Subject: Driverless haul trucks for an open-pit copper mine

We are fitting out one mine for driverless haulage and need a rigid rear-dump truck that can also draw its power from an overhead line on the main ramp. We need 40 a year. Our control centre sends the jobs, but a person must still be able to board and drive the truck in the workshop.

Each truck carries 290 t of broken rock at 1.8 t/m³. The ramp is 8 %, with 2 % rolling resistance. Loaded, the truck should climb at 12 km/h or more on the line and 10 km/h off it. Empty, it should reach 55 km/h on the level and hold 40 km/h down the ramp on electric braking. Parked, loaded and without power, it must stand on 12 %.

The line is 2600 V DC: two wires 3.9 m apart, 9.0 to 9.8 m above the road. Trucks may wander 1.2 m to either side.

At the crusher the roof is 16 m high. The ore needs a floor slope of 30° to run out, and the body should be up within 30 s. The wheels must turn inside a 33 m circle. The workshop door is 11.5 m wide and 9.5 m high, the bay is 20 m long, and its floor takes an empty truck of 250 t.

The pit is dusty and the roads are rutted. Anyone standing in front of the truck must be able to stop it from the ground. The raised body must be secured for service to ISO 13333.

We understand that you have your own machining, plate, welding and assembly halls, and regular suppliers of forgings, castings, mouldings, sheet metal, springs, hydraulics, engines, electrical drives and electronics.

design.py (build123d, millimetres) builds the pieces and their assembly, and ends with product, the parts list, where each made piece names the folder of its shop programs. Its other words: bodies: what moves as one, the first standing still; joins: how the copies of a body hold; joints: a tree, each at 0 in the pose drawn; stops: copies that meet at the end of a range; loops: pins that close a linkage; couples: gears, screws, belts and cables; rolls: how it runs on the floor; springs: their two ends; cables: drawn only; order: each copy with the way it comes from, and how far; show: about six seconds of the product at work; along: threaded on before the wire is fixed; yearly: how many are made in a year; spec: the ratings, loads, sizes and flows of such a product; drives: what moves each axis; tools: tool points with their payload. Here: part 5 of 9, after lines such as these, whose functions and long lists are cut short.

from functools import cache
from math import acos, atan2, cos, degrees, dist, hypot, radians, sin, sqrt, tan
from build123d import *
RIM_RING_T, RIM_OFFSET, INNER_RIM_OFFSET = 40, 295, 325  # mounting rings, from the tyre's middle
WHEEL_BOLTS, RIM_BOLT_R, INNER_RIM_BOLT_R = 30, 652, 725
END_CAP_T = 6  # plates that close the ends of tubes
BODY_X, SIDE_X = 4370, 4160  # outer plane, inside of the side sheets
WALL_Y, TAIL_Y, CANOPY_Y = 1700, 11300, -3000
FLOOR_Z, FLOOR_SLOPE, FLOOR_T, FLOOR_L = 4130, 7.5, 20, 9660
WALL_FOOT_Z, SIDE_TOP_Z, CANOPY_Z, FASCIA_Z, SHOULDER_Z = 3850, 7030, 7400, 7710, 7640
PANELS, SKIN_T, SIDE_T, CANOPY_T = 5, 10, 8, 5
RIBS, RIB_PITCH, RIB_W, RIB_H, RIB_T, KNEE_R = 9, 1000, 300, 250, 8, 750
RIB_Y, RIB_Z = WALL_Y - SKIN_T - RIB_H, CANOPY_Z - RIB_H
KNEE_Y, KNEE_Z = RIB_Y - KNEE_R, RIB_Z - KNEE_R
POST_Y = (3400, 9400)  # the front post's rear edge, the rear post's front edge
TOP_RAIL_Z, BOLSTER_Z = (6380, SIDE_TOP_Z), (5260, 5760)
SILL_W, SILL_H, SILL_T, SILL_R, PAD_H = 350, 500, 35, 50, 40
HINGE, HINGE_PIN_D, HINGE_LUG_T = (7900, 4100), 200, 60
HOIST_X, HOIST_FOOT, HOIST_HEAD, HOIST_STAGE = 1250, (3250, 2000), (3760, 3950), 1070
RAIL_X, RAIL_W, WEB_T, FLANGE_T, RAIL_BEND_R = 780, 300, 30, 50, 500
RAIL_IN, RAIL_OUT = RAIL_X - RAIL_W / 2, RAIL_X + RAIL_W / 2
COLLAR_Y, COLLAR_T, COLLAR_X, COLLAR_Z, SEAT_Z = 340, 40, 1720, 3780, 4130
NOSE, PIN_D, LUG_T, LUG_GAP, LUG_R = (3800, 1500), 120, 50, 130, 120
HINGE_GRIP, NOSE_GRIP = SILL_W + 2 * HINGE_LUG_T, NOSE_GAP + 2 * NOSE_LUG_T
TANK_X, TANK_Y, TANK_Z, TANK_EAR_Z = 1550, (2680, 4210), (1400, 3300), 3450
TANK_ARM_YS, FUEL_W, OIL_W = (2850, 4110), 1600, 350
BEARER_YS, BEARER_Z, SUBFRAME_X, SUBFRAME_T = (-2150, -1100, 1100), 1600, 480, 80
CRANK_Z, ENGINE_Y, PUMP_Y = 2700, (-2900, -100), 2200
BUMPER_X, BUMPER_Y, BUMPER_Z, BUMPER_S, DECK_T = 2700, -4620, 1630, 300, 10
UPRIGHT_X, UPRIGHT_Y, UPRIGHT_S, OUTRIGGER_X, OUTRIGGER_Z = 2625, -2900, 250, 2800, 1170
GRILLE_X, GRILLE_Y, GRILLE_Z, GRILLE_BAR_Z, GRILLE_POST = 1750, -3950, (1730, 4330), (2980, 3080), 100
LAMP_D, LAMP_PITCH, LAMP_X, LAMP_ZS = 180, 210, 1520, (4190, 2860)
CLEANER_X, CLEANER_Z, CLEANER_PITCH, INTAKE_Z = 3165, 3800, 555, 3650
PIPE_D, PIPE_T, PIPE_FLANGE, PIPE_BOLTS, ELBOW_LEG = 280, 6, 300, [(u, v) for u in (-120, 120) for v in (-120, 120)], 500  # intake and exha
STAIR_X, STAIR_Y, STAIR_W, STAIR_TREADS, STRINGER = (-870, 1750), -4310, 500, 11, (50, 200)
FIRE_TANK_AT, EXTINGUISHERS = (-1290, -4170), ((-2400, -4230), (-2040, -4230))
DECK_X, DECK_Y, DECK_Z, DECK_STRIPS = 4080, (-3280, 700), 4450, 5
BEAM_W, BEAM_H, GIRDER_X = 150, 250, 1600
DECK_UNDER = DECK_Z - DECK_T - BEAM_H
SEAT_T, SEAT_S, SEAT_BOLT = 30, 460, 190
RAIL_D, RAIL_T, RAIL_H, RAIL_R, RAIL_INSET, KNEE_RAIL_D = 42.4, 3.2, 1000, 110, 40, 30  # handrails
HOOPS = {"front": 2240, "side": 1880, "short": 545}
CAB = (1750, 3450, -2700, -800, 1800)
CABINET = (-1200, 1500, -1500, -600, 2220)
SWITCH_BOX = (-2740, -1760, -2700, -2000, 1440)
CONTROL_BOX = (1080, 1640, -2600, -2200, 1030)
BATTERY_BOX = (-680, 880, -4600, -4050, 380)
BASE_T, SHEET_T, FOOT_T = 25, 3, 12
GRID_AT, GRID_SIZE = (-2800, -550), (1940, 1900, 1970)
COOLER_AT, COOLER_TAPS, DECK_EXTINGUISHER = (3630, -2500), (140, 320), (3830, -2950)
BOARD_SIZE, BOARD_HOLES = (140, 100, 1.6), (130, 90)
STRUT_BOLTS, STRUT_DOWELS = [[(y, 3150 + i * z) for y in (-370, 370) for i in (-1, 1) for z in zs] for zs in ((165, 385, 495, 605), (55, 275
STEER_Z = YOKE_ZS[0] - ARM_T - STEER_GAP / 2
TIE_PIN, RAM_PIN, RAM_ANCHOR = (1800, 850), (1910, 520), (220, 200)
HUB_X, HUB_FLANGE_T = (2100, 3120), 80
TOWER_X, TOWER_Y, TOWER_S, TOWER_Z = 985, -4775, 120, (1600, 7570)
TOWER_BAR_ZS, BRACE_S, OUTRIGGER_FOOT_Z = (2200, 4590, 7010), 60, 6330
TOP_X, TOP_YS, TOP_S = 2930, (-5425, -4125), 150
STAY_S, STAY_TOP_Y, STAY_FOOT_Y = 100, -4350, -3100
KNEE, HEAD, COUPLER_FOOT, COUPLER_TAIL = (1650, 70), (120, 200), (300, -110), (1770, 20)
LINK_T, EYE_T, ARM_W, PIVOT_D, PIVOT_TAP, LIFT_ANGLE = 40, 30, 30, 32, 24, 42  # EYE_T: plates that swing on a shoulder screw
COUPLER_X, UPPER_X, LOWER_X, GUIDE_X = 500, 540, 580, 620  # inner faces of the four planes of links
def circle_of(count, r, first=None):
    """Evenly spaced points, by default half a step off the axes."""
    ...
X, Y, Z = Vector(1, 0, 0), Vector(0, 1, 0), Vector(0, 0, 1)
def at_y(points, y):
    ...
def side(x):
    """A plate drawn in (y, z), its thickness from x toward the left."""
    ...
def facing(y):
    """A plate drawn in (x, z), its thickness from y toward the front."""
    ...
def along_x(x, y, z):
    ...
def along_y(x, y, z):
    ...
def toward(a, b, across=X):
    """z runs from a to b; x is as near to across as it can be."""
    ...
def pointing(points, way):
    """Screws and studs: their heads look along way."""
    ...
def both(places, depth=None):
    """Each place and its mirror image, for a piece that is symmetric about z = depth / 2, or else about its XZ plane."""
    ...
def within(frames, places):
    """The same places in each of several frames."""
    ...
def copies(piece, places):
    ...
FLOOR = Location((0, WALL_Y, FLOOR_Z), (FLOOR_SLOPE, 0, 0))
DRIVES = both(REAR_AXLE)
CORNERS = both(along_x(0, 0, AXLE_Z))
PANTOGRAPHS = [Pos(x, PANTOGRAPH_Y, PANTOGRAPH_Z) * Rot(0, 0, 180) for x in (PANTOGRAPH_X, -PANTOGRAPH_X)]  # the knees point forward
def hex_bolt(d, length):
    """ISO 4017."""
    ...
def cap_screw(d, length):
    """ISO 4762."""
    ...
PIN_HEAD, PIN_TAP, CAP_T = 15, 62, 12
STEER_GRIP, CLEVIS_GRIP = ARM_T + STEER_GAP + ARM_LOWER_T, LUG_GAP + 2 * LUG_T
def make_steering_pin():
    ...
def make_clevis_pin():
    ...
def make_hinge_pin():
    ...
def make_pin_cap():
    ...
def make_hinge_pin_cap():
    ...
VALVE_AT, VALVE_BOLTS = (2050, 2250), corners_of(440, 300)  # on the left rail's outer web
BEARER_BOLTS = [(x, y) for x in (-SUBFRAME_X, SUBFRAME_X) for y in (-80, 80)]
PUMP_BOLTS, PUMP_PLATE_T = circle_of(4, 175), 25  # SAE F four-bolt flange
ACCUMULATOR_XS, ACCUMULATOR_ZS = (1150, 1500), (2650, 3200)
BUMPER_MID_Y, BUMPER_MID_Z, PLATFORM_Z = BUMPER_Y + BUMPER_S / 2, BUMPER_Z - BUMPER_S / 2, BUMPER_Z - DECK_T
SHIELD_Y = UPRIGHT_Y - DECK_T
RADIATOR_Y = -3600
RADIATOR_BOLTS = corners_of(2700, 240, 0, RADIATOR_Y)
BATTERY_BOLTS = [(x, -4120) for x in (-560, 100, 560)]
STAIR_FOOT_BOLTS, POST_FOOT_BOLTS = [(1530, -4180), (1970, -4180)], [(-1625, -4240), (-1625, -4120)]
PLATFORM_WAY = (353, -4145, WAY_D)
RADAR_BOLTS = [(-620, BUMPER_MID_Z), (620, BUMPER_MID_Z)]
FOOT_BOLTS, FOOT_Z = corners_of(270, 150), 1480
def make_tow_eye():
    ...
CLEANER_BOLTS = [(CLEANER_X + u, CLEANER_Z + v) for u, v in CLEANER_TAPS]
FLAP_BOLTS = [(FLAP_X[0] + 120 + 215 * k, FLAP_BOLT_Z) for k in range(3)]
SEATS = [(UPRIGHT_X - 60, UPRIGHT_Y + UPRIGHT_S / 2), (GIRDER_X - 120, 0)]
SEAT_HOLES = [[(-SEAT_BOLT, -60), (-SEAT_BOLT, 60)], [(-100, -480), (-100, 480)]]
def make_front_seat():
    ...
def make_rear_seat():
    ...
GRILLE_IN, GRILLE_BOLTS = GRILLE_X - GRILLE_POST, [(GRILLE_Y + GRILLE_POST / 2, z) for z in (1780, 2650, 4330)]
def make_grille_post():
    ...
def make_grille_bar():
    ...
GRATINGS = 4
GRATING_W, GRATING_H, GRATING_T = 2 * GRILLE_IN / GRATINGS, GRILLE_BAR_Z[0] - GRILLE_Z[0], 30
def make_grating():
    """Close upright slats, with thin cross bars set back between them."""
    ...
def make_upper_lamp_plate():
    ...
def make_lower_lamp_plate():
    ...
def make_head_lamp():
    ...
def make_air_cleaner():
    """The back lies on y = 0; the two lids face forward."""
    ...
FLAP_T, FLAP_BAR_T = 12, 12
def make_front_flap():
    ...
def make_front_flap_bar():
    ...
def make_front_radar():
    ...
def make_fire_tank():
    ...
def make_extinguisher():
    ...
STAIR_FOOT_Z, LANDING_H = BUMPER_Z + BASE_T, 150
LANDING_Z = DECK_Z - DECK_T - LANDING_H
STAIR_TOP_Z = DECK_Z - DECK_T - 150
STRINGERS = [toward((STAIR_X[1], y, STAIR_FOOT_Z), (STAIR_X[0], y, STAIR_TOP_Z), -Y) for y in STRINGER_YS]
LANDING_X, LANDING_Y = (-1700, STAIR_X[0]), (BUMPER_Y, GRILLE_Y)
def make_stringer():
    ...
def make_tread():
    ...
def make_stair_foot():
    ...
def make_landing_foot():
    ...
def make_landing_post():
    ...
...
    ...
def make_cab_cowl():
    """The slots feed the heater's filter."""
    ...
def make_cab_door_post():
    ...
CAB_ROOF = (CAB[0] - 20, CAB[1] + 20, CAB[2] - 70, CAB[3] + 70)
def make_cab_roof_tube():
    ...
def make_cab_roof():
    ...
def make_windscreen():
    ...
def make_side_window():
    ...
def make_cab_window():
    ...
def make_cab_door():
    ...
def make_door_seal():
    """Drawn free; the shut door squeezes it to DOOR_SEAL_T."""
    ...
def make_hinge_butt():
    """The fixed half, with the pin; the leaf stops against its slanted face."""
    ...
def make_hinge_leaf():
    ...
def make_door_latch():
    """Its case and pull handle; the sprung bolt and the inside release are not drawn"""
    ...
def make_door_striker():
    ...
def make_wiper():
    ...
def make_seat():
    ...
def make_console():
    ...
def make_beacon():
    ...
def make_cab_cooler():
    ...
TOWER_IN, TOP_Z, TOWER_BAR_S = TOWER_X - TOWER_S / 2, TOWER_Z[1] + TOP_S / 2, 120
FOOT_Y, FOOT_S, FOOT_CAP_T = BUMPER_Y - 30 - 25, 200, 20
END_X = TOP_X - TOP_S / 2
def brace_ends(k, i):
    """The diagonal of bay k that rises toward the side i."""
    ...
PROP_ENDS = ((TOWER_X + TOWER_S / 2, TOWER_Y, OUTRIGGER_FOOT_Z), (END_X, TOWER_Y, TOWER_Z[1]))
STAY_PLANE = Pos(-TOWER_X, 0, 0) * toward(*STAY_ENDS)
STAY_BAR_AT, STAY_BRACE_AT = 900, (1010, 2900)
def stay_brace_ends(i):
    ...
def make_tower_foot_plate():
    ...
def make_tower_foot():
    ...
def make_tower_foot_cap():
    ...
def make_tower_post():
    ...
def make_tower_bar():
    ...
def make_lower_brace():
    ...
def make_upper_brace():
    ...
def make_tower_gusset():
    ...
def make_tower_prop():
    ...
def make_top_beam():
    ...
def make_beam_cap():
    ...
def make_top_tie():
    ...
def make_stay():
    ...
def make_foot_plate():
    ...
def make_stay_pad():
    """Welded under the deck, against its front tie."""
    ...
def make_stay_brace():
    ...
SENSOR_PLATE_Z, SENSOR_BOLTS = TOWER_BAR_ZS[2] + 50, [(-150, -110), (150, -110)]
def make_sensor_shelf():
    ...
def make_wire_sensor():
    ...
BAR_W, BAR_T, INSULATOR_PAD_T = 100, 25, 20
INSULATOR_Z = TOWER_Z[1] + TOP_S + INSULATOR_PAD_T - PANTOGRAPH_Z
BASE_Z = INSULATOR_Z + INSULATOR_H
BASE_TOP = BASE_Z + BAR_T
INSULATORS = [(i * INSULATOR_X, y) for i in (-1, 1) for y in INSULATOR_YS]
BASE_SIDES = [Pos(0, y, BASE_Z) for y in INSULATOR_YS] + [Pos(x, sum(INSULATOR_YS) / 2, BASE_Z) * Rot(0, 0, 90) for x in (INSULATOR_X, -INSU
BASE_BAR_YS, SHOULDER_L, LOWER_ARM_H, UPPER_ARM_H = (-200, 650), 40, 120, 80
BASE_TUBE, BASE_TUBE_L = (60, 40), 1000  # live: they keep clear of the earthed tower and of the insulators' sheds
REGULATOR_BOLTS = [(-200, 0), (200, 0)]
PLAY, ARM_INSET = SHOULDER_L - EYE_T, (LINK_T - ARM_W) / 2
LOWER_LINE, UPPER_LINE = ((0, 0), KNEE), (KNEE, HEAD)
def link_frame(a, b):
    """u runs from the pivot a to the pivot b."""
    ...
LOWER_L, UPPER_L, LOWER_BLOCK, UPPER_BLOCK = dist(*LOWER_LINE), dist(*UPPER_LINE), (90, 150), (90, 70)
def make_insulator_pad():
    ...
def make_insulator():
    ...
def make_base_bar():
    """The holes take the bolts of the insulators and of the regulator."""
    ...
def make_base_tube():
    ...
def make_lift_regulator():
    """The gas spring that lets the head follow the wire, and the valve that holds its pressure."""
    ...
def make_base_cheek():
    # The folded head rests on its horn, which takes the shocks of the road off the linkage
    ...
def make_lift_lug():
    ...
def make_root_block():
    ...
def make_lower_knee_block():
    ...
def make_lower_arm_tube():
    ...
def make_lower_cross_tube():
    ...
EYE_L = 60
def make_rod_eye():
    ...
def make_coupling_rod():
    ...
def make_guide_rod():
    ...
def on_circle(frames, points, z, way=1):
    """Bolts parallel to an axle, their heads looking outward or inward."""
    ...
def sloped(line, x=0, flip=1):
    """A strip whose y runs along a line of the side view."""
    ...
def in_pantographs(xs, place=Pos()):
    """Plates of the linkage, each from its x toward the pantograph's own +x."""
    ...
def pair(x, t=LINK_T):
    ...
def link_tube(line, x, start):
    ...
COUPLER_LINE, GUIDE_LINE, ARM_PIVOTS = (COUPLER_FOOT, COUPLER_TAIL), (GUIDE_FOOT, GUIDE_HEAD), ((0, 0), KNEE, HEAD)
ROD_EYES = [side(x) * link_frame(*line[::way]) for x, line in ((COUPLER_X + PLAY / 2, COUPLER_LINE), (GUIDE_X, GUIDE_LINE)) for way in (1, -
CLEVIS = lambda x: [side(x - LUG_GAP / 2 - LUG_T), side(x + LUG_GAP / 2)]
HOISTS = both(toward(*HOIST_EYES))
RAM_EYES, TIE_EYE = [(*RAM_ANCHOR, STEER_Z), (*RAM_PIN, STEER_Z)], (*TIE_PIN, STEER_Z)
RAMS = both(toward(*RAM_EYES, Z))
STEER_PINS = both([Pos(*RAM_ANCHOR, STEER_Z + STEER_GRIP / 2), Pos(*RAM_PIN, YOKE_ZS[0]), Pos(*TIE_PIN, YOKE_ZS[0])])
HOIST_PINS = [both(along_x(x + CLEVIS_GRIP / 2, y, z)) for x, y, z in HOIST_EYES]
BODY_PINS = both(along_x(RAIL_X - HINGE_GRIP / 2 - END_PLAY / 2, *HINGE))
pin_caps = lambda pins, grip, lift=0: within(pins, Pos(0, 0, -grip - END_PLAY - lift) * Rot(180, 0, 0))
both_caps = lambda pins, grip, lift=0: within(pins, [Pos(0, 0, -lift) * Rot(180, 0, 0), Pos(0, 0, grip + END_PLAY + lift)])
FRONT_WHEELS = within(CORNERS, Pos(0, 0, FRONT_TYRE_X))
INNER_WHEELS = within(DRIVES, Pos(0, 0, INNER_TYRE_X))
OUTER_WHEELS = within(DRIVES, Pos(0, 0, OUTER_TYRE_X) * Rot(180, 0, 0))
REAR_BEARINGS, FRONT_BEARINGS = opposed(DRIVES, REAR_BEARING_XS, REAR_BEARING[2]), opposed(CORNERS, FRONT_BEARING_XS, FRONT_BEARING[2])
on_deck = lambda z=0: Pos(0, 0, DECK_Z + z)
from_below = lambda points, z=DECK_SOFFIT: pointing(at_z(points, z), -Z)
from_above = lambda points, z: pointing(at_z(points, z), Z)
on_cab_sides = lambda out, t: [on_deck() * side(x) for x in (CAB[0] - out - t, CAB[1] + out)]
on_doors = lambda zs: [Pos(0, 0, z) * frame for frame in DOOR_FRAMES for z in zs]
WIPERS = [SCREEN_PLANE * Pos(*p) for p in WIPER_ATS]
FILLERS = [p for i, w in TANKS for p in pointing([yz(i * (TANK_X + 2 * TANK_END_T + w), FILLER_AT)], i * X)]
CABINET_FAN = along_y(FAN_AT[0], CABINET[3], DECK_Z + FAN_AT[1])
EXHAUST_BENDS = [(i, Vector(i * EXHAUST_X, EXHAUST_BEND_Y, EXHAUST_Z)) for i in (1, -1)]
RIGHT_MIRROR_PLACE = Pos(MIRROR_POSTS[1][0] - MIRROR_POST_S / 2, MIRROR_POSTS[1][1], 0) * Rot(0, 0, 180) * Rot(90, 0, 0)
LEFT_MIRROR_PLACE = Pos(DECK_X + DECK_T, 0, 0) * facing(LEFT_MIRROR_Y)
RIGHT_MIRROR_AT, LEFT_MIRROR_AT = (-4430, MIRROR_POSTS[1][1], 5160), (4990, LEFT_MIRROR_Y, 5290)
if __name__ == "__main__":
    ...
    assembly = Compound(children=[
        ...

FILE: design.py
        *copies(make_front_face_seal(), within(CORNERS, Pos(0, 0, FRONT_HUB_ENDS[0] + 5))),  # Front face seal
        *copies(make_front_bearing_cone(), FRONT_BEARINGS[0]),  # Front bearing cone
        *copies(make_front_bearing_cup(), FRONT_BEARINGS[0]),  # Front bearing cup
        *copies(make_front_hub(), CORNERS),  # Front hub
        *copies(hex_bolt(24, 130), on_circle(CORNERS, BRAKE_DRIVE_BOLTS, FRONT_HUB_X + HUB_FLANGE_T)),  # Bolt M24x130
        *copies(make_front_bearing_cone(), FRONT_BEARINGS[1]),  # Front bearing cone
        *copies(make_front_bearing_cup(), FRONT_BEARINGS[1]),  # Front bearing cup
        *copies(make_bearing_retainer(), within(CORNERS, Pos(0, 0, SPINDLE_END))),  # Bearing retainer
        *copies(hex_bolt(24, 90), on_circle(CORNERS, RETAINER_BOLTS, SPINDLE_END + 40)),  # Bolt M24x90
        *copies(make_hub_cap(), within(CORNERS, Pos(0, 0, FRONT_HUB_ENDS[1]))),  # Hub cap
        *copies(hex_bolt(16, 45), on_circle(CORNERS, HUB_CAP_BOLTS, FRONT_HUB_ENDS[1] + HUB_CAP_T)),  # Bolt M16x45
        *copies(make_oil_plug(), on_circle(CORNERS, [HUB_PLUG_AT], FRONT_HUB_ENDS[1] + HUB_CAP_T)),  # Oil plug
        *copies(hex_bolt(30, 100), both([along_x(STRUT_PLATE_X + STRUT_PLATE_T, y, z) for y, z in STRUT_BOLTS])),  # Bolt M30x100
        *copies(make_steering_barrel(), RAMS),  # Steering barrel
        *copies(make_steering_rod(), RAMS),  # Steering rod
        *copies(make_steering_ball(), RAMS),  # Steering ball
        *copies(make_steering_ball(), within(RAMS, Pos(0, 0, RAM_L))),  # Steering ball
        # ---- tie rod
        *copies(make_tie_rod(), along_x(ROD_END_NECK - TIE_PIN[0], TIE_PIN[1], STEER_Z)),  # Tie rod
        *copies(make_tie_rod_end(), both(toward(TIE_EYE, (0, *TIE_EYE[1:]), Z))),  # Tie rod end
        *copies(make_tie_rod_ball(), both(toward(TIE_EYE, (0, *TIE_EYE[1:]), Z))),  # Tie rod ball
        *copies(make_steering_pin(), STEER_PINS),  # Steering pin
        *copies(make_pin_cap(), pin_caps(STEER_PINS, STEER_GRIP)),  # Pin cap
        *copies(hex_bolt(24, 60), pin_caps(STEER_PINS, STEER_GRIP, CAP_T)),  # Bolt M24x60
        # ---- power module
        *copies(make_subframe_rail(), [along_y(x, SUBFRAME_Y[0], SUBFRAME_Z + SUBFRAME_T / 2) for x in (SUBFRAME_X, -SUBFRAME_X)]),  # Subframe rail
        *copies(make_subframe_tie(), [along_x(100 - SUBFRAME_X, y, SUBFRAME_Z + SUBFRAME_T / 2) for y in (-2400, -400, 700)]),  # Subframe tie
        *copies(make_engine(), Pos(0, 0, CRANK_Z)),  # Engine
        *copies(make_alternator(), Pos(0, 0, CRANK_Z)),  # Alternator
        *copies(hex_bolt(24, 110), from_above(ENGINE_FEET + ALTERNATOR_FEET, MOUNT_Z + 40)),  # Bolt M24x110
        *copies(hex_bolt(16, 60), pointing([(u, ENGINE_Y[1] + 30, CRANK_Z + v) for u, v in FLYWHEEL_BOLTS], Y)),  # Bolt M16x60
        *copies(hex_bolt(24, 130), from_above([(x, at + y) for at in BEARER_YS for x, y in BEARER_BOLTS], MOUNT_Z)),  # Bolt M24x130
        *copies(make_accumulators(), Pos(0, COLLAR_Y + 25, 0)),  # Accumulators
        *copies(hex_bolt(16, 45), pointing([(x, COLLAR_Y + 45, z) for x in (ACCUMULATOR_XS[0] - 150, sum(ACCUMULATOR_XS) / 2, ACCUMULATOR_XS[1] + 150) for z in ACCUMULATOR_ZS], Y)),  # Bolt M16x45
        # ---- exhaust
        *copies(make_pipe_flange(), both(Pos(EXHAUST_X, 0, EXHAUST_Z) * facing(EXHAUST_Y + BASE_T), BASE_T)),  # Pipe flange
        *copies(make_exhaust_pipe(), [toward((bend.X, EXHAUST_Y + BASE_T, bend.Z), bend, -i * Z) for i, bend in EXHAUST_BENDS]),  # Exhaust pipe
        *copies(make_elbow_leg(), [toward((i * EXHAUST_END_X, bend.Y, bend.Z), bend, i * Z) for i, bend in EXHAUST_BENDS]),  # Elbow leg
        *copies(make_pipe_flange(), both(along_x(EXHAUST_END_X, EXHAUST_BEND_Y, EXHAUST_Z))),  # Pipe flange
        *copies(hex_bolt(16, 45), both([along_y(EXHAUST_X + u, EXHAUST_Y + BASE_T, EXHAUST_Z + v) for u, v in PIPE_BOLTS])),  # Bolt M16x45
        *copies(make_radiator(), Pos(0, RADIATOR_Y, BUMPER_Z)),  # Radiator
        *copies(hex_bolt(16, 30), from_below(RADIATOR_BOLTS, PLATFORM_Z)),  # Bolt M16x30
        # ---- grille
        *copies(make_grille_post(), both(Pos(GRILLE_X - GRILLE_POST / 2, GRILLE_Y + GRILLE_POST / 2, BUMPER_Z))),  # Grille post
        *copies(make_grille_bar(), [along_x(-GRILLE_IN, GRILLE_Y + GRILLE_POST / 2, z + GRILLE_POST / 2) for z in (BUMPER_Z, GRILLE_BAR_Z[0], GRILLE_Z[1])]),  # Grille bar
        *copies(make_grating(), [Pos(GRATING_W * (k + 0.5) - GRILLE_IN, 0, z + GRATING_H / 2) * facing(GRILLE_Y + 20 + GRATING_T) for z in (GRILLE_Z[0], GRILLE_BAR_Z[1]) for k in range(GRATINGS)]),  # Grating
        *copies(make_upper_lamp_plate(), both(Pos(LAMP_X, 0, LAMP_ZS[0]) * facing(GRILLE_Y + 20), 12)),  # Upper lamp plate
        *copies(make_lower_lamp_plate(), both(Pos(LAMP_X, 0, LAMP_ZS[1]) * facing(GRILLE_Y + 20), 12)),  # Lower lamp plate
        *copies(hex_bolt(12, 35), both([along_x(GRILLE_X + DECK_T, y, z) for y, z in GRILLE_BOLTS])),  # Bolt M12x35
        *copies(make_pumps(), along_y(0, PUMP_Y, CRANK_Z)),  # Pumps
        *copies(hex_bolt(24, 60), within([along_y(0, PUMP_Y, CRANK_Z)], from_above(PUMP_BOLTS, 30))),  # Bolt M24x60
        *copies(make_valve_block(), along_x(RAIL_OUT + 30, *VALVE_AT)),  # Valve block
        *copies(hex_bolt(16, 45), within([along_x(RAIL_OUT + 30, *VALVE_AT)], from_above(VALVE_BOLTS, 20))),  # Bolt M16x45
        *copies(make_hoist_barrel(), HOISTS),  # Hoist barrel
        *copies(make_hoist_first_stage(), HOISTS),  # Hoist first stage
        *copies(make_hoist_second_stage(), HOISTS),  # Hoist second stage
        *copies(make_hoist_rod(), HOISTS),  # Hoist rod
        *copies(make_clevis_pin(), HOIST_PINS[0]),  # Clevis pin
        *copies(make_pin_cap(), pin_caps(HOIST_PINS[0], CLEVIS_GRIP)),  # Pin cap
        *copies(hex_bolt(24, 60), pin_caps(HOIST_PINS[0], CLEVIS_GRIP, CAP_T)),  # Bolt M24x60
        # ---- tank
        *copies(make_oil_tank_hanger(), side(TANK_X)),  # Oil tank hanger
        *copies(make_fuel_tank_hanger(), side(-TANK_X - TANK_END_T)),  # Fuel tank hanger
        *copies(make_fuel_tank_wrapper(), [along_x(-TANK_X - TANK_END_T - FUEL_W, *TANK_MID) * Rot(0, 0, turn) for turn in (0, 180)]),  # Fuel tank wrapper
        *copies(make_oil_tank_wrapper(), [along_x(TANK_X + TANK_END_T, *TANK_MID) * Rot(0, 0, turn) for turn in (0, 180)]),  # Oil tank wrapper
        *copies(make_tank_end_plate(), [side(TANK_X + TANK_END_T + OIL_W), side(-TANK_X - 2 * TANK_END_T - FUEL_W)]),  # Tank end plate
        *copies(make_filler_boss(), FILLERS),  # Filler boss
        *copies(make_filler(), within(FILLERS, Pos(0, 0, BASE_T))),  # Filler
        *copies(hex_bolt(12, 35), on_circle(FILLERS, FILLER_BOLTS, BASE_T + 15)),  # Bolt M12x35
        *copies(hex_bolt(24, 60), both([along_x(TANK_X + TANK_END_T, y, z) for y, z in TANK_EAR_BOLTS])),  # Bolt M24x60
        *copies(make_front_flap(), both(facing(UPRIGHT_Y + FLAP_T), FLAP_T)),  # Front flap
        *copies(make_front_flap_bar(), both(facing(UPRIGHT_Y + FLAP_T + FLAP_BAR_T), FLAP_BAR_T)),  # Front flap bar
        *copies(hex_bolt(12, 35), both([Plane((x, SHIELD_Y, z), x_dir=X, z_dir=-Y).location for x, z in FLAP_BOLTS])),  # Bolt M12x35
        *copies(make_air_cleaner(), [Pos(x, SHIELD_Y, CLEANER_Z) for x in (CLEANER_X, -CLEANER_X)]),  # Air cleaner
        *copies(hex_bolt(16, 30), both([along_y(x, UPRIGHT_Y, z) for x, z in CLEANER_BOLTS])),  # Bolt M16x30
        *copies(make_head_lamp(), both([Pos(LAMP_X - LAMP_PITCH * k, 0, z) * facing(GRILLE_Y + 8) for z, count in zip(LAMP_ZS, (2, 3)) for k in range(count)])),  # Head lamp
        *copies(make_front_radar(), Pos(0, BUMPER_Y, BUMPER_MID_Z)),  # Front radar
        *copies(hex_bolt(12, 35), pointing(at_y(RADAR_BOLTS, BUMPER_Y - 10), -Y)),  # Bolt M12x35
        *copies(make_fire_tank(), Pos(*FIRE_TANK_AT, BUMPER_Z)),  # Fire tank
        *copies(make_extinguisher(), [Pos(*p, BUMPER_Z) for p in EXTINGUISHERS]),  # Extinguisher
        *copies(hex_bolt(16, 30), from_below([FIRE_TANK_AT, *EXTINGUISHERS], PLATFORM_Z)),  # Bolt M16x30
        # ---- battery box
        *copies(make_battery_box_base(), Pos(0, 0, BUMPER_Z)),  # Battery box base
        *copies(make_battery_box_walls(), Pos(0, 0, BUMPER_Z + BASE_T)),  # Battery box walls
        *copies(make_battery_box_post(), door_posts(BATTERY_BOX, BUMPER_Z)),  # Battery box post
        *copies(make_battery_box_roof(), Pos(0, 0, BUMPER_Z + BATTERY_BOX[4] - SHEET_T)),  # Battery box roof
        *copies(make_floor_grommet(), from_above([PLATFORM_WAY[:2]], BUMPER_Z + BASE_T)),  # Floor grommet
        *copies(make_fuse_block(), [Pos(*p, BUMPER_Z + BASE_T) for p in FUSE_BLOCK_ATS]),  # Fuse block
        *copies(hex_bolt(16, 30), from_above(foot_bolts(*FUSE_BLOCK[:2], FUSE_BLOCK_ATS), BUMPER_Z + BASE_T + FOOT_T)),  # Bolt M16x30
        *copies(make_battery(), [Pos(*p, BUMPER_Z + BASE_T) for p in BATTERY_ATS]),  # Battery
        *copies(hex_bolt(16, 30), from_above(foot_bolts(*BATTERY[:2], BATTERY_ATS), BUMPER_Z + BASE_T + FOOT_T)),  # Bolt M16x30
        *copies(make_battery_box_door(), Pos(0, 0, BUMPER_Z) * facing(BATTERY_BOX[2] + SHEET_T)),  # Battery box door
        *copies(make_stop_button(), Pos(STOP_AT[0], 0, BUMPER_Z + STOP_AT[1]) * facing(BATTERY_BOX[2])),  # Stop button
        *copies(make_stop_button_nut(), Pos(STOP_AT[0], 0, BUMPER_Z + STOP_AT[1]) * facing(BATTERY_BOX[2] + SHEET_T + 8)),  # Stop button nut
        *copies(hex_bolt(8, 16), door_bolts(BATTERY_BOX, BUMPER_Z)),  # Bolt M8x16
        *copies(hex_bolt(16, 30), from_below(BATTERY_BOLTS, PLATFORM_Z)),  # Bolt M16x30
        # ---- upper deck
        *copies(make_deck_girder(), both([along_y(x, DECK_Y[0] + DECK_T, DECK_BEAM_Z) for x in (GIRDER_X, DECK_X - BEAM_W / 2)])),  # Deck girder
        *copies(make_girder_end(), both([along_y(x, y, DECK_BEAM_Z) for y in DECK_Y for x in (GIRDER_X, DECK_X - BEAM_W / 2)], DECK_T)),  # Girder end
        *copies(make_deck_joist(), both(along_x(GIRDER_X + BEAM_W / 2, DECK_Y[0] + BEAM_W / 2, DECK_BEAM_Z))),  # Deck joist
        *copies(make_deck_joist(), both([along_x(GIRDER_X + BEAM_W / 2, y, DECK_BEAM_Z) for y in (SEATS[0][1] - 25, -1150, DECK_Y[1] - BEAM_W / 2)])),  # Deck joist
        *copies(make_deck_tie(), [along_x(BEAM_W / 2 - GIRDER_X, y, DECK_BEAM_Z) for y in (DECK_Y[0] + BEAM_W / 2, SEATS[0][1] - 25, -1150, DECK_Y[1] - BEAM_W / 2)]),  # Deck tie
        *copies(make_front_seat(), both(Pos(*SEATS[0], SEAT_Z + SEAT_T) * Rot(0, 0, 180), SEAT_T)),  # Front seat
        *copies(make_rear_seat(), both(Pos(*SEATS[1], SEAT_Z + SEAT_T) * Rot(0, 0, 180), SEAT_T)),  # Rear seat
        *copies(make_stay_pad(), both(Pos(TOWER_X, STAY_FOOT_Y, DECK_SOFFIT - BASE_T), BASE_T)),  # Stay pad
        *copies(make_left_outer_deck(), on_deck(-DECK_T)),  # Left outer deck
        *copies(make_left_inner_deck(), on_deck(-DECK_T)),  # Left inner deck
        *copies(make_middle_deck(), on_deck(-DECK_T)),  # Middle deck
        *copies(make_right_inner_deck(), on_deck(-DECK_T)),  # Right inner deck
        *copies(make_right_outer_deck(), on_deck(-DECK_T)),  # Right outer deck
        *copies(make_radiator_deck(), on_deck(-DECK_T)),  # Radiator deck
        *copies(make_grille_band(), facing(GRILLE_Y)),  # Grille band
        *copies(make_sensor_bracket(), both(Pos(DECK_X, DECK_Y[0] + 110, DECK_UNDER + 40), 12)),  # Sensor bracket
        *copies(make_rail_foot(), within(RAIL_LEGS + RAIL_POSTS, Pos(0, 0, -RAIL_FOOT_T))),  # Rail foot
        *copies(make_rail_leg(), RAIL_LEGS + within(GRAB_RAILS, along_x(BEND_REACH, BEND_DROP, 0))),  # Rail leg
        *copies(make_rail_bend(), [frame * place for frame, width, h in RAIL_RUNS for place in (Pos(0, h), Pos(width, h) * Rot(0, 180, 0))]),  # Rail bend
        *copies(make_long_top_rail(), within(FRONT_HOOPS, along_x(BEND_REACH, HOOP_H, 0)) + [STAIR_RAIL * along_x(BEND_REACH + k * LONG_TOP_L, STAIR_RAIL_RISE, 0) for k in (0, 1)]),  # Long top rail
        *copies(make_side_top_rail(), within(SIDE_HOOPS, along_x(BEND_REACH, HOOP_H, 0))),  # Side top rail
        *copies(make_rail_post(), RAIL_POSTS),  # Rail post
        *copies(make_front_knee_rail(), within(FRONT_HOOPS, [along_x(RAIL_D / 2 + k * HOOPS["front"] / 2, KNEE_RAIL_Z, 0) for k in (0, 1)])),  # Front knee rail
        *copies(make_side_knee_rail(), within(SIDE_HOOPS, [along_x(RAIL_D / 2 + k * HOOPS["side"] / 2, KNEE_RAIL_Z, 0) for k in (0, 1)])),  # Side knee rail
        *copies(make_short_rod(), within(SHORT_HOOPS[:2], along_x(RAIL_D / 2, KNEE_RAIL_Z, 0))),  # Short rod
        *copies(make_rail_foot(), within(REAR_LEGS + REAR_POSTS, Pos(0, 0, -RAIL_FOOT_T))),  # Rail foot
        *copies(make_rail_leg(), REAR_LEGS),  # Rail leg
        *copies(make_rail_bend(), within(REAR_HOOPS, [Pos(0, HOOP_H), Pos(HOOPS["front"], HOOP_H) * Rot(0, 180, 0)])),  # Rail bend
        *copies(make_long_top_rail(), within(REAR_HOOPS, along_x(BEND_REACH, HOOP_H, 0))),  # Long top rail
        *copies(make_rail_post(), REAR_POSTS),  # Rail post
        *copies(make_front_knee_rail(), within(REAR_HOOPS, [along_x(RAIL_D / 2 + k * HOOPS["front"] / 2, KNEE_RAIL_Z, 0) for k in (0, 1)])),  # Front knee rail
        *copies(make_front_kick_plate(), both(on_deck() * facing(DECK_Y[0] + KICK_T), KICK_T)),  # Front kick plate
        *copies(make_side_kick_plate(), both(on_deck() * side(DECK_X - KICK_T), KICK_T)),  # Side kick plate
        *copies(make_mirror_post(), [Pos(*p, DECK_Z) for p in MIRROR_POSTS]),  # Mirror post
        *copies(make_sensor_bracket(), [Pos(*p, DECK_Z + MIRROR_POST_H) * Rot(0, 0, -90) * Pos(-SENSOR_REACH, 0, 0) for p in MIRROR_POSTS]),  # Sensor bracket
        *copies(make_right_mirror_frame(), RIGHT_MIRROR_PLACE),  # Right mirror frame
        *copies(make_right_mirror_bar(), Pos(RIGHT_MIRROR_AT) * facing(RAIL_D / 2 + MIRROR_BAR_T)),  # Right mirror bar
        *copies(make_mirror_stay(), side(DECK_X)),  # Mirror stay
        *copies(make_left_mirror_frame(), LEFT_MIRROR_PLACE),  # Left mirror frame
        *copies(make_left_mirror_bar(), Pos(LEFT_MIRROR_AT) * facing(RAIL_D / 2 + MIRROR_BAR_T)),  # Left mirror bar
        *copies(make_right_mirror(), Pos(RIGHT_MIRROR_AT) * Pos(0, RAIL_D / 2 + MIRROR_BAR_T, 0)),  # Right mirror
        *copies(make_left_mirror(), Pos(LEFT_MIRROR_AT) * Pos(0, RAIL_D / 2 + MIRROR_BAR_T, 0)),  # Left mirror
        *copies(hex_bolt(12, 35), pointing([(x, y + RAIL_D / 2, z + v) for x, y, z in (RIGHT_MIRROR_AT, LEFT_MIRROR_AT) for v in MIRROR_BOLTS], -Y)),  # Bolt M12x35
        *copies(make_antenna(), [Pos(*p, DECK_Z + MIRROR_POST_H + 12) for p in MIRROR_POSTS]),  # Antenna
        *copies(make_lidar(), both(Pos(DECK_X + 130, DECK_Y[0] + 110, DECK_UNDER + 52))),  # Lidar
        *copies(make_turn_lamp(), both(Pos(TURN_LAMP_X, 0, DECK_BEAM_Z) * facing(DECK_Y[0]))),  # Turn lamp
        *copies(make_cab_floor(), on_deck()),  # Cab floor
        *copies(make_cab_post(), [Pos(*p, DECK_Z + BASE_T) for p in CAB_POSTS]),  # Cab post
        *copies(make_cab_end_wall(), on_deck() * facing(CAB[3])),  # Cab end wall
        *copies(make_cab_side_wall(), [on_deck() * side(x) for x in (CAB[0], CAB[1] - CAB_T)]),  # Cab side wall
        *copies(make_cab_cowl(), COWL_PLANE * Pos(0, 0, -CAB_T)),  # Cab cowl
        *copies(make_screen_frame(), SCREEN_PLANE * Pos(0, 0, -CAB_T)),  # Screen frame
        *copies(make_cab_door_post(), [on_deck() * Pos(0, y, 0) * side(x) for x in (CAB[0] + CAB_T, CAB[1] - CAB_T - DOOR_POST[1]) for y in DOOR_POST_YS]),  # Cab door post
        *copies(make_cab_roof_tube(), [along_x(CAB_ROOF[0], y, DECK_Z + CAB_EAVES + (CAB_ROOF_H - DECK_T) / 2) for y in (CAB_ROOF[2] + 75, CAB_ROOF[3] - 75)]),  # Cab roof tube
        *copies(make_beam_cap(), [along_x(x, y, DECK_Z + CAB_EAVES + (CAB_ROOF_H - DECK_T) / 2) for x in (CAB_ROOF[0] - END_CAP_T, CAB_ROOF[1]) for y in (CAB_ROOF[2] + 75, CAB_ROOF[3] - 75)]),  # Beam cap
        *copies(make_cab_roof_tube(), [along_y(x, CAB_ROOF[2] + 150, DECK_Z + CAB_EAVES + (CAB_ROOF_H - DECK_T) / 2) for x in (CAB_ROOF[0] + 75, CAB_ROOF[1] - 75)]),  # Cab roof tube
        *copies(make_cab_roof(), on_deck(CAB[4] - DECK_T)),  # Cab roof
        *copies(make_floor_grommet(), from_above([DECK_WAYS[1][:2]], DECK_Z + BASE_T)),  # Floor grommet
        *copies(make_console(), [Pos(*p, DECK_Z + BASE_T) for p in CONSOLE_ATS]),  # Console
        *copies(make_seat(), [Pos(*p, DECK_Z + BASE_T) for p in SEAT_ATS]),  # Seat
        *copies(hex_bolt(16, 30), from_above(foot_bolts(*CONSOLE[:2], CONSOLE_ATS) + foot_bolts(*SEAT[:2], SEAT_ATS), DECK_Z + BASE_T + FOOT_T)),  # Bolt M16x30
        *copies(make_cab_door(), on_cab_sides(DOOR_SEAL_T, CAB_T)),  # Cab door
        *copies(make_door_seal(), on_cab_sides((DOOR_SEAL_T - DOOR_SEAL_FREE) / 2, DOOR_SEAL_FREE)),  # Door seal

        *copies(make_hinge_butt(), on_doors(DOOR_HINGE_ZS)),  # Hinge butt
        *copies(make_hinge_leaf(), on_doors(DOOR_HINGE_ZS)),  # Hinge leaf
        *copies(make_door_latch(), on_doors([DOOR_LATCH_Z])),  # Door latch
        *copies(make_door_striker(), on_doors([DOOR_LATCH_Z])),  # Door striker
        *copies(make_cab_window(), on_cab_sides(DOOR_SEAL_T + CAB_T, GLASS_T)),  # Cab window
        *copies(make_windscreen(), SCREEN_PLANE),  # Windscreen
        *copies(make_cab_window(), within([on_deck() * facing(CAB[3] + GLASS_T)], REAR_WINDOWS)),  # Cab window
        *copies(make_side_window(), [Pos(0, y, 0) * place for place in on_cab_sides(0, GLASS_T) for y in SIDE_WINDOW_YS]),  # Side window
        *copies(make_wiper(), WIPERS),  # Wiper
        *copies(make_beacon(), Pos(BEACON_XS[0], CAB[2] + 200, DECK_Z + CAB[4])),  # Beacon
        *copies(make_beacon(), Pos(BEACON_XS[1], CAB[2] + 200, DECK_Z + CAB[4])),  # Beacon
        *copies(make_cabinet_base(), on_deck()),  # Cabinet base
        *copies(make_cabinet_lower_back(), on_deck() * facing(CABINET[3])),  # Cabinet lower back
        *copies(make_cabinet_upper_back(), on_deck() * facing(CABINET[3])),  # Cabinet upper back
        *copies(make_cabinet_side(), [on_deck() * side(x) for x in (CABINET[0], CABINET[1] - SHEET_T)]),  # Cabinet side
        *copies(make_cabinet_post(), door_posts(CABINET, xs=CABINET_POST_XS)),  # Cabinet post
        *copies(make_cabinet_roof(), on_deck(CABINET[4] - SHEET_T)),  # Cabinet roof
        *copies(make_fan_pad(), CABINET_FAN),  # Fan pad
        *copies(make_cabinet_fan(), CABINET_FAN * Pos(0, 0, FAN_PAD_T)),  # Cabinet fan
        *copies(hex_bolt(8, 16), on_circle([CABINET_FAN], FAN_BOLTS, FAN_PAD_T + 5)),  # Bolt M8x16
        *copies(make_floor_grommet(), from_above([DECK_WAYS[2][:2]], DECK_Z + BASE_T)),  # Floor grommet
        *copies(make_power_grommet(), pointing([(x, CABINET[3], DECK_Z + z) for x, z, _ in CABINET_PORTS], Y)),  # Power grommet
        *copies(make_inverter(), [Pos(*p, DECK_Z + BASE_T) for p in CONVERTER_ATS[::2]]),  # Inverter
        *copies(make_rectifier(), Pos(*CONVERTER_ATS[1], DECK_Z + BASE_T)),  # Rectifier
        *copies(hex_bolt(16, 30), from_above(foot_bolts(*CONVERTER[:2], CONVERTER_ATS), DECK_Z + BASE_T + FOOT_T)),  # Bolt M16x30
        *copies(make_cabinet_door(), [Pos(x + 3, 0, DECK_Z) * facing(CABINET[2] + SHEET_T) for x in CABINET_DOOR_XS]),  # Cabinet door
        *copies(hex_bolt(8, 16), door_bolts(CABINET, xs=CABINET_POST_XS)),  # Bolt M8x16
        *copies(make_switch_box_base(), on_deck()),  # Switch box base
        *copies(make_switch_box_walls(), on_deck(BASE_T)),  # Switch box walls
        *copies(make_switch_box_post(), door_posts(SWITCH_BOX)),  # Switch box post
        *copies(make_switch_box_roof(), on_deck(SWITCH_BOX[4] - SHEET_T)),  # Switch box roof
        *copies(make_power_grommet(), from_above([p[:2] for p in LINE_PORTS], DECK_Z + SWITCH_BOX[4])),  # Power grommet
        *copies(make_floor_grommet(), from_above([DECK_WAYS[3][:2]], DECK_Z + BASE_T)),  # Floor grommet
        *copies(make_line_reactor(), [Pos(*p, DECK_Z + BASE_T) for p in REACTOR_ATS]),  # Line reactor
        *copies(hex_bolt(16, 30), from_above(foot_bolts(*REACTOR[:2], REACTOR_ATS), DECK_Z + BASE_T + FOOT_T)),  # Bolt M16x30
        *copies(make_line_contactor(), [Pos(*p, DECK_Z + BASE_T) for p in CONTACTOR_ATS]),  # Line contactor
        *copies(hex_bolt(16, 30), from_above(foot_bolts(*CONTACTOR[:2], CONTACTOR_ATS), DECK_Z + BASE_T + FOOT_T)),  # Bolt M16x30
        *copies(make_switch_box_door(), on_deck() * facing(SWITCH_BOX[2] + SHEET_T)),  # Switch box door
        *copies(hex_bolt(8, 16), door_bolts(SWITCH_BOX)),  # Bolt M8x16
        *copies(make_control_box_base(), on_deck()),  # Control box base
        *copies(make_control_box_walls(), on_deck(BASE_T)),  # Control box walls
        *copies(make_board_carrier(), BOARD_PLACE * Pos(0, 0, -STANDOFF_L - 8)),  # Board carrier
        *copies(make_control_box_post(), door_posts(CONTROL_BOX)),  # Control box post
        *copies(make_control_box_roof(), on_deck(CONTROL_BOX[4] - SHEET_T)),  # Control box roof
        *copies(make_signal_grommet(), from_above(COMPUTER_ATS, DECK_Z + CONTROL_BOX[4])),  # Signal grommet
        *copies(make_floor_grommet(), from_above([DECK_WAYS[0][:2]], DECK_Z + BASE_T)),  # Floor grommet
        *copies(make_board_spacer(), [BOARD_PLACE * Pos(*p, -STANDOFF_L) for p in BOARD_SCREWS]),  # Board spacer
        *copies(make_interface_board(), BOARD_PLACE),  # Interface board
        *copies(cap_screw(4, 20), [BOARD_PLACE * Pos(*p, BOARD_SIZE[2]) for p in BOARD_SCREWS]),  # Screw M4x20
        *copies(make_autonomy_computer(), [Pos(*p, DECK_Z + BASE_T) for p in COMPUTER_ATS]),  # Autonomy computer
        *copies(hex_bolt(16, 30), from_above(foot_bolts(*COMPUTER[:2], COMPUTER_ATS), DECK_Z + BASE_T + FOOT_T)),  # Bolt M16x30
        *copies(make_control_box_door(), on_deck() * facing(CONTROL_BOX[2] + SHEET_T)),  # Control box door
        *copies(hex_bolt(8, 16), door_bolts(CONTROL_BOX)),  # Bolt M8x16
        *copies(hex_bolt(8, 16), on_circle(WIPERS, WIPER_BOLTS, -CAB_T, -1)),  # Bolt M8x16
        *copies(make_grid_box(), Pos(*GRID_AT, DECK_Z)),  # Grid box
        *copies(make_cab_cooler(), Pos(*COOLER_AT, DECK_Z)),  # Cab cooler
        *copies(make_extinguisher(), Pos(*DECK_EXTINGUISHER, DECK_Z)),  # Extinguisher
        *copies(hex_bolt(16, 30), from_below(BASE_BOLTS + UNIT_BOLTS)),  # Bolt M16x30
        *copies(hex_bolt(24, 60), both([Pos(x + u, y + v, SEAT_Z) * Rot(180, 0, 0) for (x, y), holes in zip(SEATS, SEAT_HOLES) for u, v in holes])),  # Bolt M24x60
        # ---- stair
        *copies(make_stair_foot(), Pos(0, 0, BUMPER_Z)),  # Stair foot
        *copies(make_stringer(), STRINGERS),  # Stringer
        *copies(make_tread(), [Plane((STAIR_X[1] + (STAIR_X[0] - STAIR_X[1]) * k / (STAIR_TREADS + 1), STAIR_Y + STAIR_W / 2, STAIR_FOOT_Z + (STAIR_TOP_Z - STAIR_FOOT_Z) * k / (STAIR_TREADS + 1) + 24), x_dir=-X, z_dir=-Y).location for k in range(1, STAIR_TREADS + 1)]),  # Tread
        *copies(make_landing_header(), side(LANDING_X[1] - DECK_T)),  # Landing header
        *copies(make_landing_beam(), [along_x(LANDING_X[0], y, LANDING_Z + LANDING_H / 2) for y in (BUMPER_Y + 85, GRILLE_Y - 135)]),  # Landing beam
        *copies(make_beam_cap(), [along_x(LANDING_X[0] - END_CAP_T, y, LANDING_Z + LANDING_H / 2) for y in (BUMPER_Y + 85, GRILLE_Y - 135)]),  # Beam cap
        *copies(make_landing_post(), Pos(LANDING_X[0] + 75, BUMPER_Y + 85, STAIR_FOOT_Z)),  # Landing post
        *copies(make_landing_foot(), Pos(0, 0, BUMPER_Z)),  # Landing foot
        *copies(make_landing_plate(), on_deck(-DECK_T)),  # Landing plate
        *copies(make_stanchion(), within(STRINGERS[:1], [along_y(0, STRINGER[1] / 2, s) for s in STANCHION_SS])),  # Stanchion
        *copies(make_short_rod(), within(SHORT_HOOPS[2:], along_x(RAIL_D / 2, KNEE_RAIL_Z, 0))),  # Short rod
        *copies(hex_bolt(16, 30), from_below(STAIR_FOOT_BOLTS + POST_FOOT_BOLTS, PLATFORM_Z)),  # Bolt M16x30
        # ---- wheels
        *copies(make_tyre(), INNER_WHEELS),  # Tyre
        *copies(make_inner_rim(), INNER_WHEELS),  # Inner rim
        *copies(hex_bolt(30, 100), on_circle(DRIVES, circle_of(WHEEL_BOLTS, INNER_RIM_BOLT_R), HUB_X[0] + HUB_FLANGE_T + RIM_RING_T)),  # Bolt M30x100
        *copies(make_tyre(), OUTER_WHEELS),  # Tyre
        *copies(make_rim(), OUTER_WHEELS),  # Rim
        *copies(hex_bolt(30, 130), on_circle(DRIVES, circle_of(WHEEL_BOLTS, RIM_BOLT_R), TUBE_X[0] + RIM_RING_T)),  # Bolt M30x130
        *copies(make_tyre(), FRONT_WHEELS),  # Tyre
        *copies(make_rim(), FRONT_WHEELS),  # Rim
        *copies(hex_bolt(30, 100), on_circle(CORNERS, circle_of(WHEEL_BOLTS, RIM_BOLT_R), FRONT_HUB_X + HUB_FLANGE_T + RIM_RING_T)),  # Bolt M30x100
        # ---- dump body
        *copies(make_floor_panel(), [FLOOR * Pos(FLOOR_W * (i - PANELS // 2), FLOOR_START + k * FLOOR_L / FLOOR_ROWS, 0) for k in range(FLOOR_ROWS) for i in range(PANELS)]),  # Floor panel
        *copies(make_wall_panel(), [Pos(PANEL_W * (i - PANELS // 2), 0, 0) * facing(WALL_Y) for i in range(PANELS)]),  # Wall panel
        *copies(make_front_sill(), [FLOOR * along_y(x, SILL_START, -SILL_H / 2) for x in (RAIL_X, -RAIL_X)]),  # Front sill
        *copies(make_rear_sill(), both(FLOOR * along_y(RAIL_X, SILL_START + SILL_L, -SILL_H / 2))),  # Rear sill
        *copies(make_inner_joist(), [FLOOR * along_x(-SILL_IN, s, -RIB_H / 2) for s in JOIST_YS]),  # Inner joist
        *copies(make_outer_joist(), both([FLOOR * along_x(SILL_OUT, s, -RIB_H / 2) for s in JOIST_YS])),  # Outer joist
        *copies(make_tail_joist(), both(FLOOR * along_x(0, TAIL_JOIST_Y, -SILL_H / 2))),  # Tail joist
        *copies(make_tail_joist_cap(), both(FLOOR * along_x(SIDE_X - END_CAP_T, TAIL_JOIST_Y, -SILL_H / 2))),  # Tail joist cap
        *copies(make_hinge_lug(), both([side(SILL_IN - HINGE_LUG_T), side(SILL_OUT)], HINGE_LUG_T)),  # Hinge lug
        *copies(make_hoist_head_lug(), both(CLEVIS(HOIST_X), LUG_T)),  # Hoist head lug
        *copies(make_tow_eye(), SLING_EYES),  # Tow eye
        *copies(make_first_side_panel(), both(side(SIDE_X), SIDE_T)),  # First side panel
        *copies(make_second_side_panel(), both(side(SIDE_X), SIDE_T)),  # Second side panel
        *copies(make_third_side_panel(), both(side(SIDE_X), SIDE_T)),  # Third side panel
        *copies(make_fourth_side_panel(), both(side(SIDE_X), SIDE_T)),  # Fourth side panel
        *copies(make_fifth_side_panel(), both(side(SIDE_X), SIDE_T)),  # Fifth side panel
        *copies(make_front_post_web(), both(Pos(0, *side_edge(POST_Y[0])) * facing(0), SKIN_T)),  # Front post web
        *copies(make_rear_post_web(), both(Pos(0, *side_edge(POST_Y[1])) * facing(SKIN_T), SKIN_T)),  # Rear post web
        *copies(make_top_rail(), both(along_y(SIDE_OUT + BOLSTER_W / 2, POST_Y[0], sum(TOP_RAIL_Z) / 2))),  # Top rail
        *copies(make_side_bolster(), both(along_y(SIDE_OUT + BOLSTER_W / 2, POST_Y[0], sum(BOLSTER_Z) / 2))),  # Side bolster
        *copies(make_shoulder_cap(), both(sloped(SHOULDER_SLOPE) * Pos(0, 15, 0), SKIN_T)),  # Shoulder cap
        *copies(make_tail_cap(), both(sloped(TAIL_SLOPE) * Pos(0, 5, 0), SKIN_T)),  # Tail cap
        *copies(make_rear_post_cap(), both(Pos(0, POST_Y[1] + SKIN_T, SIDE_TOP_Z - SKIN_T), SKIN_T)),  # Rear post cap
        *copies(make_front_post_plate(), both(side(PANEL_X), SKIN_T)),  # Front post plate
        *copies(make_rear_post_plate(), both(side(PANEL_X), SKIN_T)),  # Rear post plate
        *copies(make_wall_rib(), [Pos(x, RIB_Y + RIB_H / 2, WALL_FOOT_Z) for x in RIB_XS]),  # Wall rib
        *copies(make_knee_cheek(), [side(x + u) for x in RIB_XS for u in (-RIB_W / 2, RIB_W / 2 - RIB_T)]),  # Knee cheek
        *copies(make_knee_cap(), [along_x(x - RIB_W / 2, KNEE_Y, KNEE_Z) for x in RIB_XS]),  # Knee cap
        *copies(make_canopy_rib(), [along_y(x, CANOPY_FRONT, RIB_Z + RIB_H / 2) for x in RIB_XS]),  # Canopy rib
        *copies(make_canopy_panel(), [Pos(PANEL_W * (i - PANELS // 2), CANOPY_FRONT + k * CANOPY_L, CANOPY_Z) for k in (1, 0) for i in range(PANELS)]),  # Canopy panel
        *copies(make_shoulder_plate(), both(side(PANEL_X), SKIN_T)),  # Shoulder plate
        *copies(make_canopy_side(), both(side(PANEL_X), SKIN_T)),  # Canopy side
        *copies(make_fascia(), [Pos(FASCIA_L * (k - 2), 0, 0) * facing(CANOPY_Y + SKIN_T) for k in range(4)]),  # Fascia
        *copies(make_fascia_lip(), [Pos(FASCIA_L * (k - 2), 0, FASCIA_Z - SKIN_T) for k in range(4)]),  # Fascia lip
        *copies(make_rear_flap_hanger(), both(facing(REAR_FLAP_Y), FLAP_BAR_T)),  # Rear flap hanger
        *copies(make_rear_flap(), both(facing(REAR_FLAP_Y - FLAP_BAR_T), FLAP_T)),  # Rear flap
        *copies(make_rear_flap_bar(), both(facing(REAR_FLAP_Y - FLAP_BAR_T - FLAP_T), FLAP_BAR_T)),  # Rear flap bar
        *copies(hex_bolt(12, 35), both([Plane((x, REAR_FLAP_Y - 2 * FLAP_BAR_T - FLAP_T, z), x_dir=X, z_dir=-Y).location for x, z in REAR_FLAP_BOLTS])),  # Bolt M12x35
        *copies(make_hinge_pin(), BODY_PINS),  # Hinge pin
        *copies(make_hinge_pin_cap(), both_caps(BODY_PINS, HINGE_GRIP)),  # Hinge pin cap
        *copies(hex_bolt(24, 60), both_caps(BODY_PINS, HINGE_GRIP, CAP_T)),  # Bolt M24x60
        *copies(make_clevis_pin(), HOIST_PINS[1]),  # Clevis pin
        *copies(make_pin_cap(), pin_caps(HOIST_PINS[1], CLEVIS_GRIP)),  # Pin cap
        *copies(hex_bolt(24, 60), pin_caps(HOIST_PINS[1], CLEVIS_GRIP, CAP_T)),  # Bolt M24x60
        # ---- tower
        *copies(make_tower_foot(), both(along_y(TOWER_X, FOOT_Y - FOOT_S, FOOT_Z))),  # Tower foot
        *copies(make_tower_foot_plate(), both(Pos(TOWER_X, 0, FOOT_Z) * facing(BUMPER_Y - 30), 25)),  # Tower foot plate
        *copies(make_tower_foot_cap(), both(Pos(TOWER_X, TOWER_Y, TOWER_Z[0] - FOOT_CAP_T))),  # Tower foot cap
        *copies(make_tower_foot_cap(), both(Pos(TOWER_X, 0, FOOT_Z) * facing(FOOT_Y - FOOT_S), FOOT_CAP_T)),  # Tower foot cap
        *copies(make_tower_post(), both(Pos(TOWER_X, TOWER_Y, TOWER_Z[0]))),  # Tower post
        *copies(make_tower_bar(), [along_x(-TOWER_IN, TOWER_Y, z) for z in TOWER_BAR_ZS]),  # Tower bar
        *copies(make_lower_brace(), [toward(*brace_ends(0, i), -i * Y) for i in (1, -1)]),  # Lower brace
        *copies(make_upper_brace(), [toward(*brace_ends(1, i), -i * Y) for i in (1, -1)]),  # Upper brace
        *copies(make_tower_gusset(), [Pos(i * TOWER_IN, TOWER_Y - TOWER_S / 2 - 4, z) * Rot(0, 0, 90 + 90 * i) * Rot(90 * j, 0, 0) * Pos(0, 0, -4) for i in (1, -1) for z, j in zip(TOWER_BAR_ZS, (1, 1, -1))]),  # Tower gusset
        *copies(make_top_tie(), both([along_y(x, TOP_YS[0] + TOP_S / 2, TOP_Z) for x in (TOWER_X, END_X)])),  # Top tie
        *copies(make_top_beam(), [along_x(-TOP_X, y, TOP_Z) for y in TOP_YS]),  # Top beam
        *copies(make_beam_cap(), both([along_x(TOP_X, y, TOP_Z) for y in TOP_YS])),  # Beam cap
        *copies(make_tower_prop(), [Pos(0, TOWER_Y, 0) * Rot(0, 0, turn) * Pos(0, -TOWER_Y, 0) * toward(*PROP_ENDS, -Y) for turn in (0, 180)]),  # Tower prop
        *copies(make_stay(), [STAY_PLANE * Pos(x, 0, 0) for x in (TOWER_X, -TOWER_X)]),  # Stay
        *copies(make_foot_plate(), both(Pos(TOWER_X, STAY_FOOT_Y, DECK_Z))),  # Foot plate
        *copies(make_tower_bar(), STAY_PLANE * along_x(-TOWER_IN, 0, STAY_BAR_AT)),  # Tower bar
        *copies(make_stay_brace(), [STAY_PLANE * toward(*stay_brace_ends(i), -i * Y) for i in (1, -1)]),  # Stay brace
        *copies(make_sensor_shelf(), Pos(0, TOWER_Y, SENSOR_PLATE_Z)),  # Sensor shelf
        *copies(make_insulator_pad(), within(PANTOGRAPHS, [Pos(*p, INSULATOR_Z - INSULATOR_PAD_T) for p in INSULATORS])),  # Insulator pad
        *copies(hex_bolt(24, 60), both([Pos(TOWER_X + u, 0, FOOT_Z + v) * facing(FOOT_Y) for u, v in FOOT_BOLTS])),  # Bolt M24x60
        *copies(hex_bolt(16, 60), from_above(STAY_BOLTS, DECK_Z + BASE_T)),  # Bolt M16x60
        *copies(make_wire_sensor(), Pos(0, TOWER_Y, SENSOR_PLATE_Z + DECK_T)),  # Wire sensor
        *copies(hex_bolt(12, 35), from_below([(u, TOWER_Y + v) for u, v in SENSOR_BOLTS], SENSOR_PLATE_Z)),  # Bolt M12x35
        *copies(make_insulator(), within(PANTOGRAPHS, [Pos(*p, INSULATOR_Z) for p in INSULATORS])),  # Insulator
        # ---- pantograph
        *copies(hex_bolt(16, 45), within(PANTOGRAPHS, from_above(INSULATORS, BASE_TOP))),  # Bolt M16x45
        *copies(make_base_bar(), within(PANTOGRAPHS, [Pos(0, y, BASE_Z) for y in BASE_BAR_YS] + BASE_SIDES)),  # Base bar
        *copies(make_base_tube(), within(PANTOGRAPHS, within(BASE_SIDES, along_x(-BASE_TUBE_L / 2, 0, -BASE_TUBE[1] / 2)))),  # Base tube
        *copies(make_base_cheek(), in_pantographs(pair(UPPER_X))),  # Base cheek
        *copies(make_lift_lug(), in_pantographs([LOWER_X - PLAY / 2])),  # Lift lug
        *copies(make_lift_regulator(), within(PANTOGRAPHS, Pos(0, BASE_BAR_YS[1], BASE_TOP))),  # Lift regulator
        *copies(hex_bolt(16, 45), within(PANTOGRAPHS, from_below([(x, BASE_BAR_YS[1]) for x, _ in REGULATOR_BOLTS], BASE_Z))),  # Bolt M16x45
        *copies(make_coupling_rod(), within(PANTOGRAPHS, link_tube(COUPLER_LINE, COUPLER_X + LINK_T / 2, EYE_L))),  # Coupling rod
        *copies(make_guide_rod(), within(PANTOGRAPHS, link_tube(GUIDE_LINE, GUIDE_X + EYE_T / 2, EYE_L))),  # Guide rod
        *copies(make_rod_eye(), within(PANTOGRAPHS, ROD_EYES)),  # Rod eye
        *copies(make_lower_arm_tube(), within(PANTOGRAPHS, [link_tube(LOWER_LINE, x + LINK_T / 2, LOWER_BLOCK[0]) for x in pair(LOWER_X)])),  # Lower arm tube
        *copies(make_lower_cross_tube(), within(PANTOGRAPHS, [along_x(-LOWER_X - ARM_INSET, KNEE[0] * f, KNEE[1] * f) for f in (0.17, 0.55)])),  # Lower cross tube
        *copies(make_root_block(), in_pantographs(pair(LOWER_X + PLAY / 2, EYE_T), link_frame(*LOWER_LINE))),  # Root block
        *copies(make_lower_knee_block(), in_pantographs(pair(LOWER_X + PLAY / 2, EYE_T), link_frame(*LOWER_LINE))),  # Lower knee block
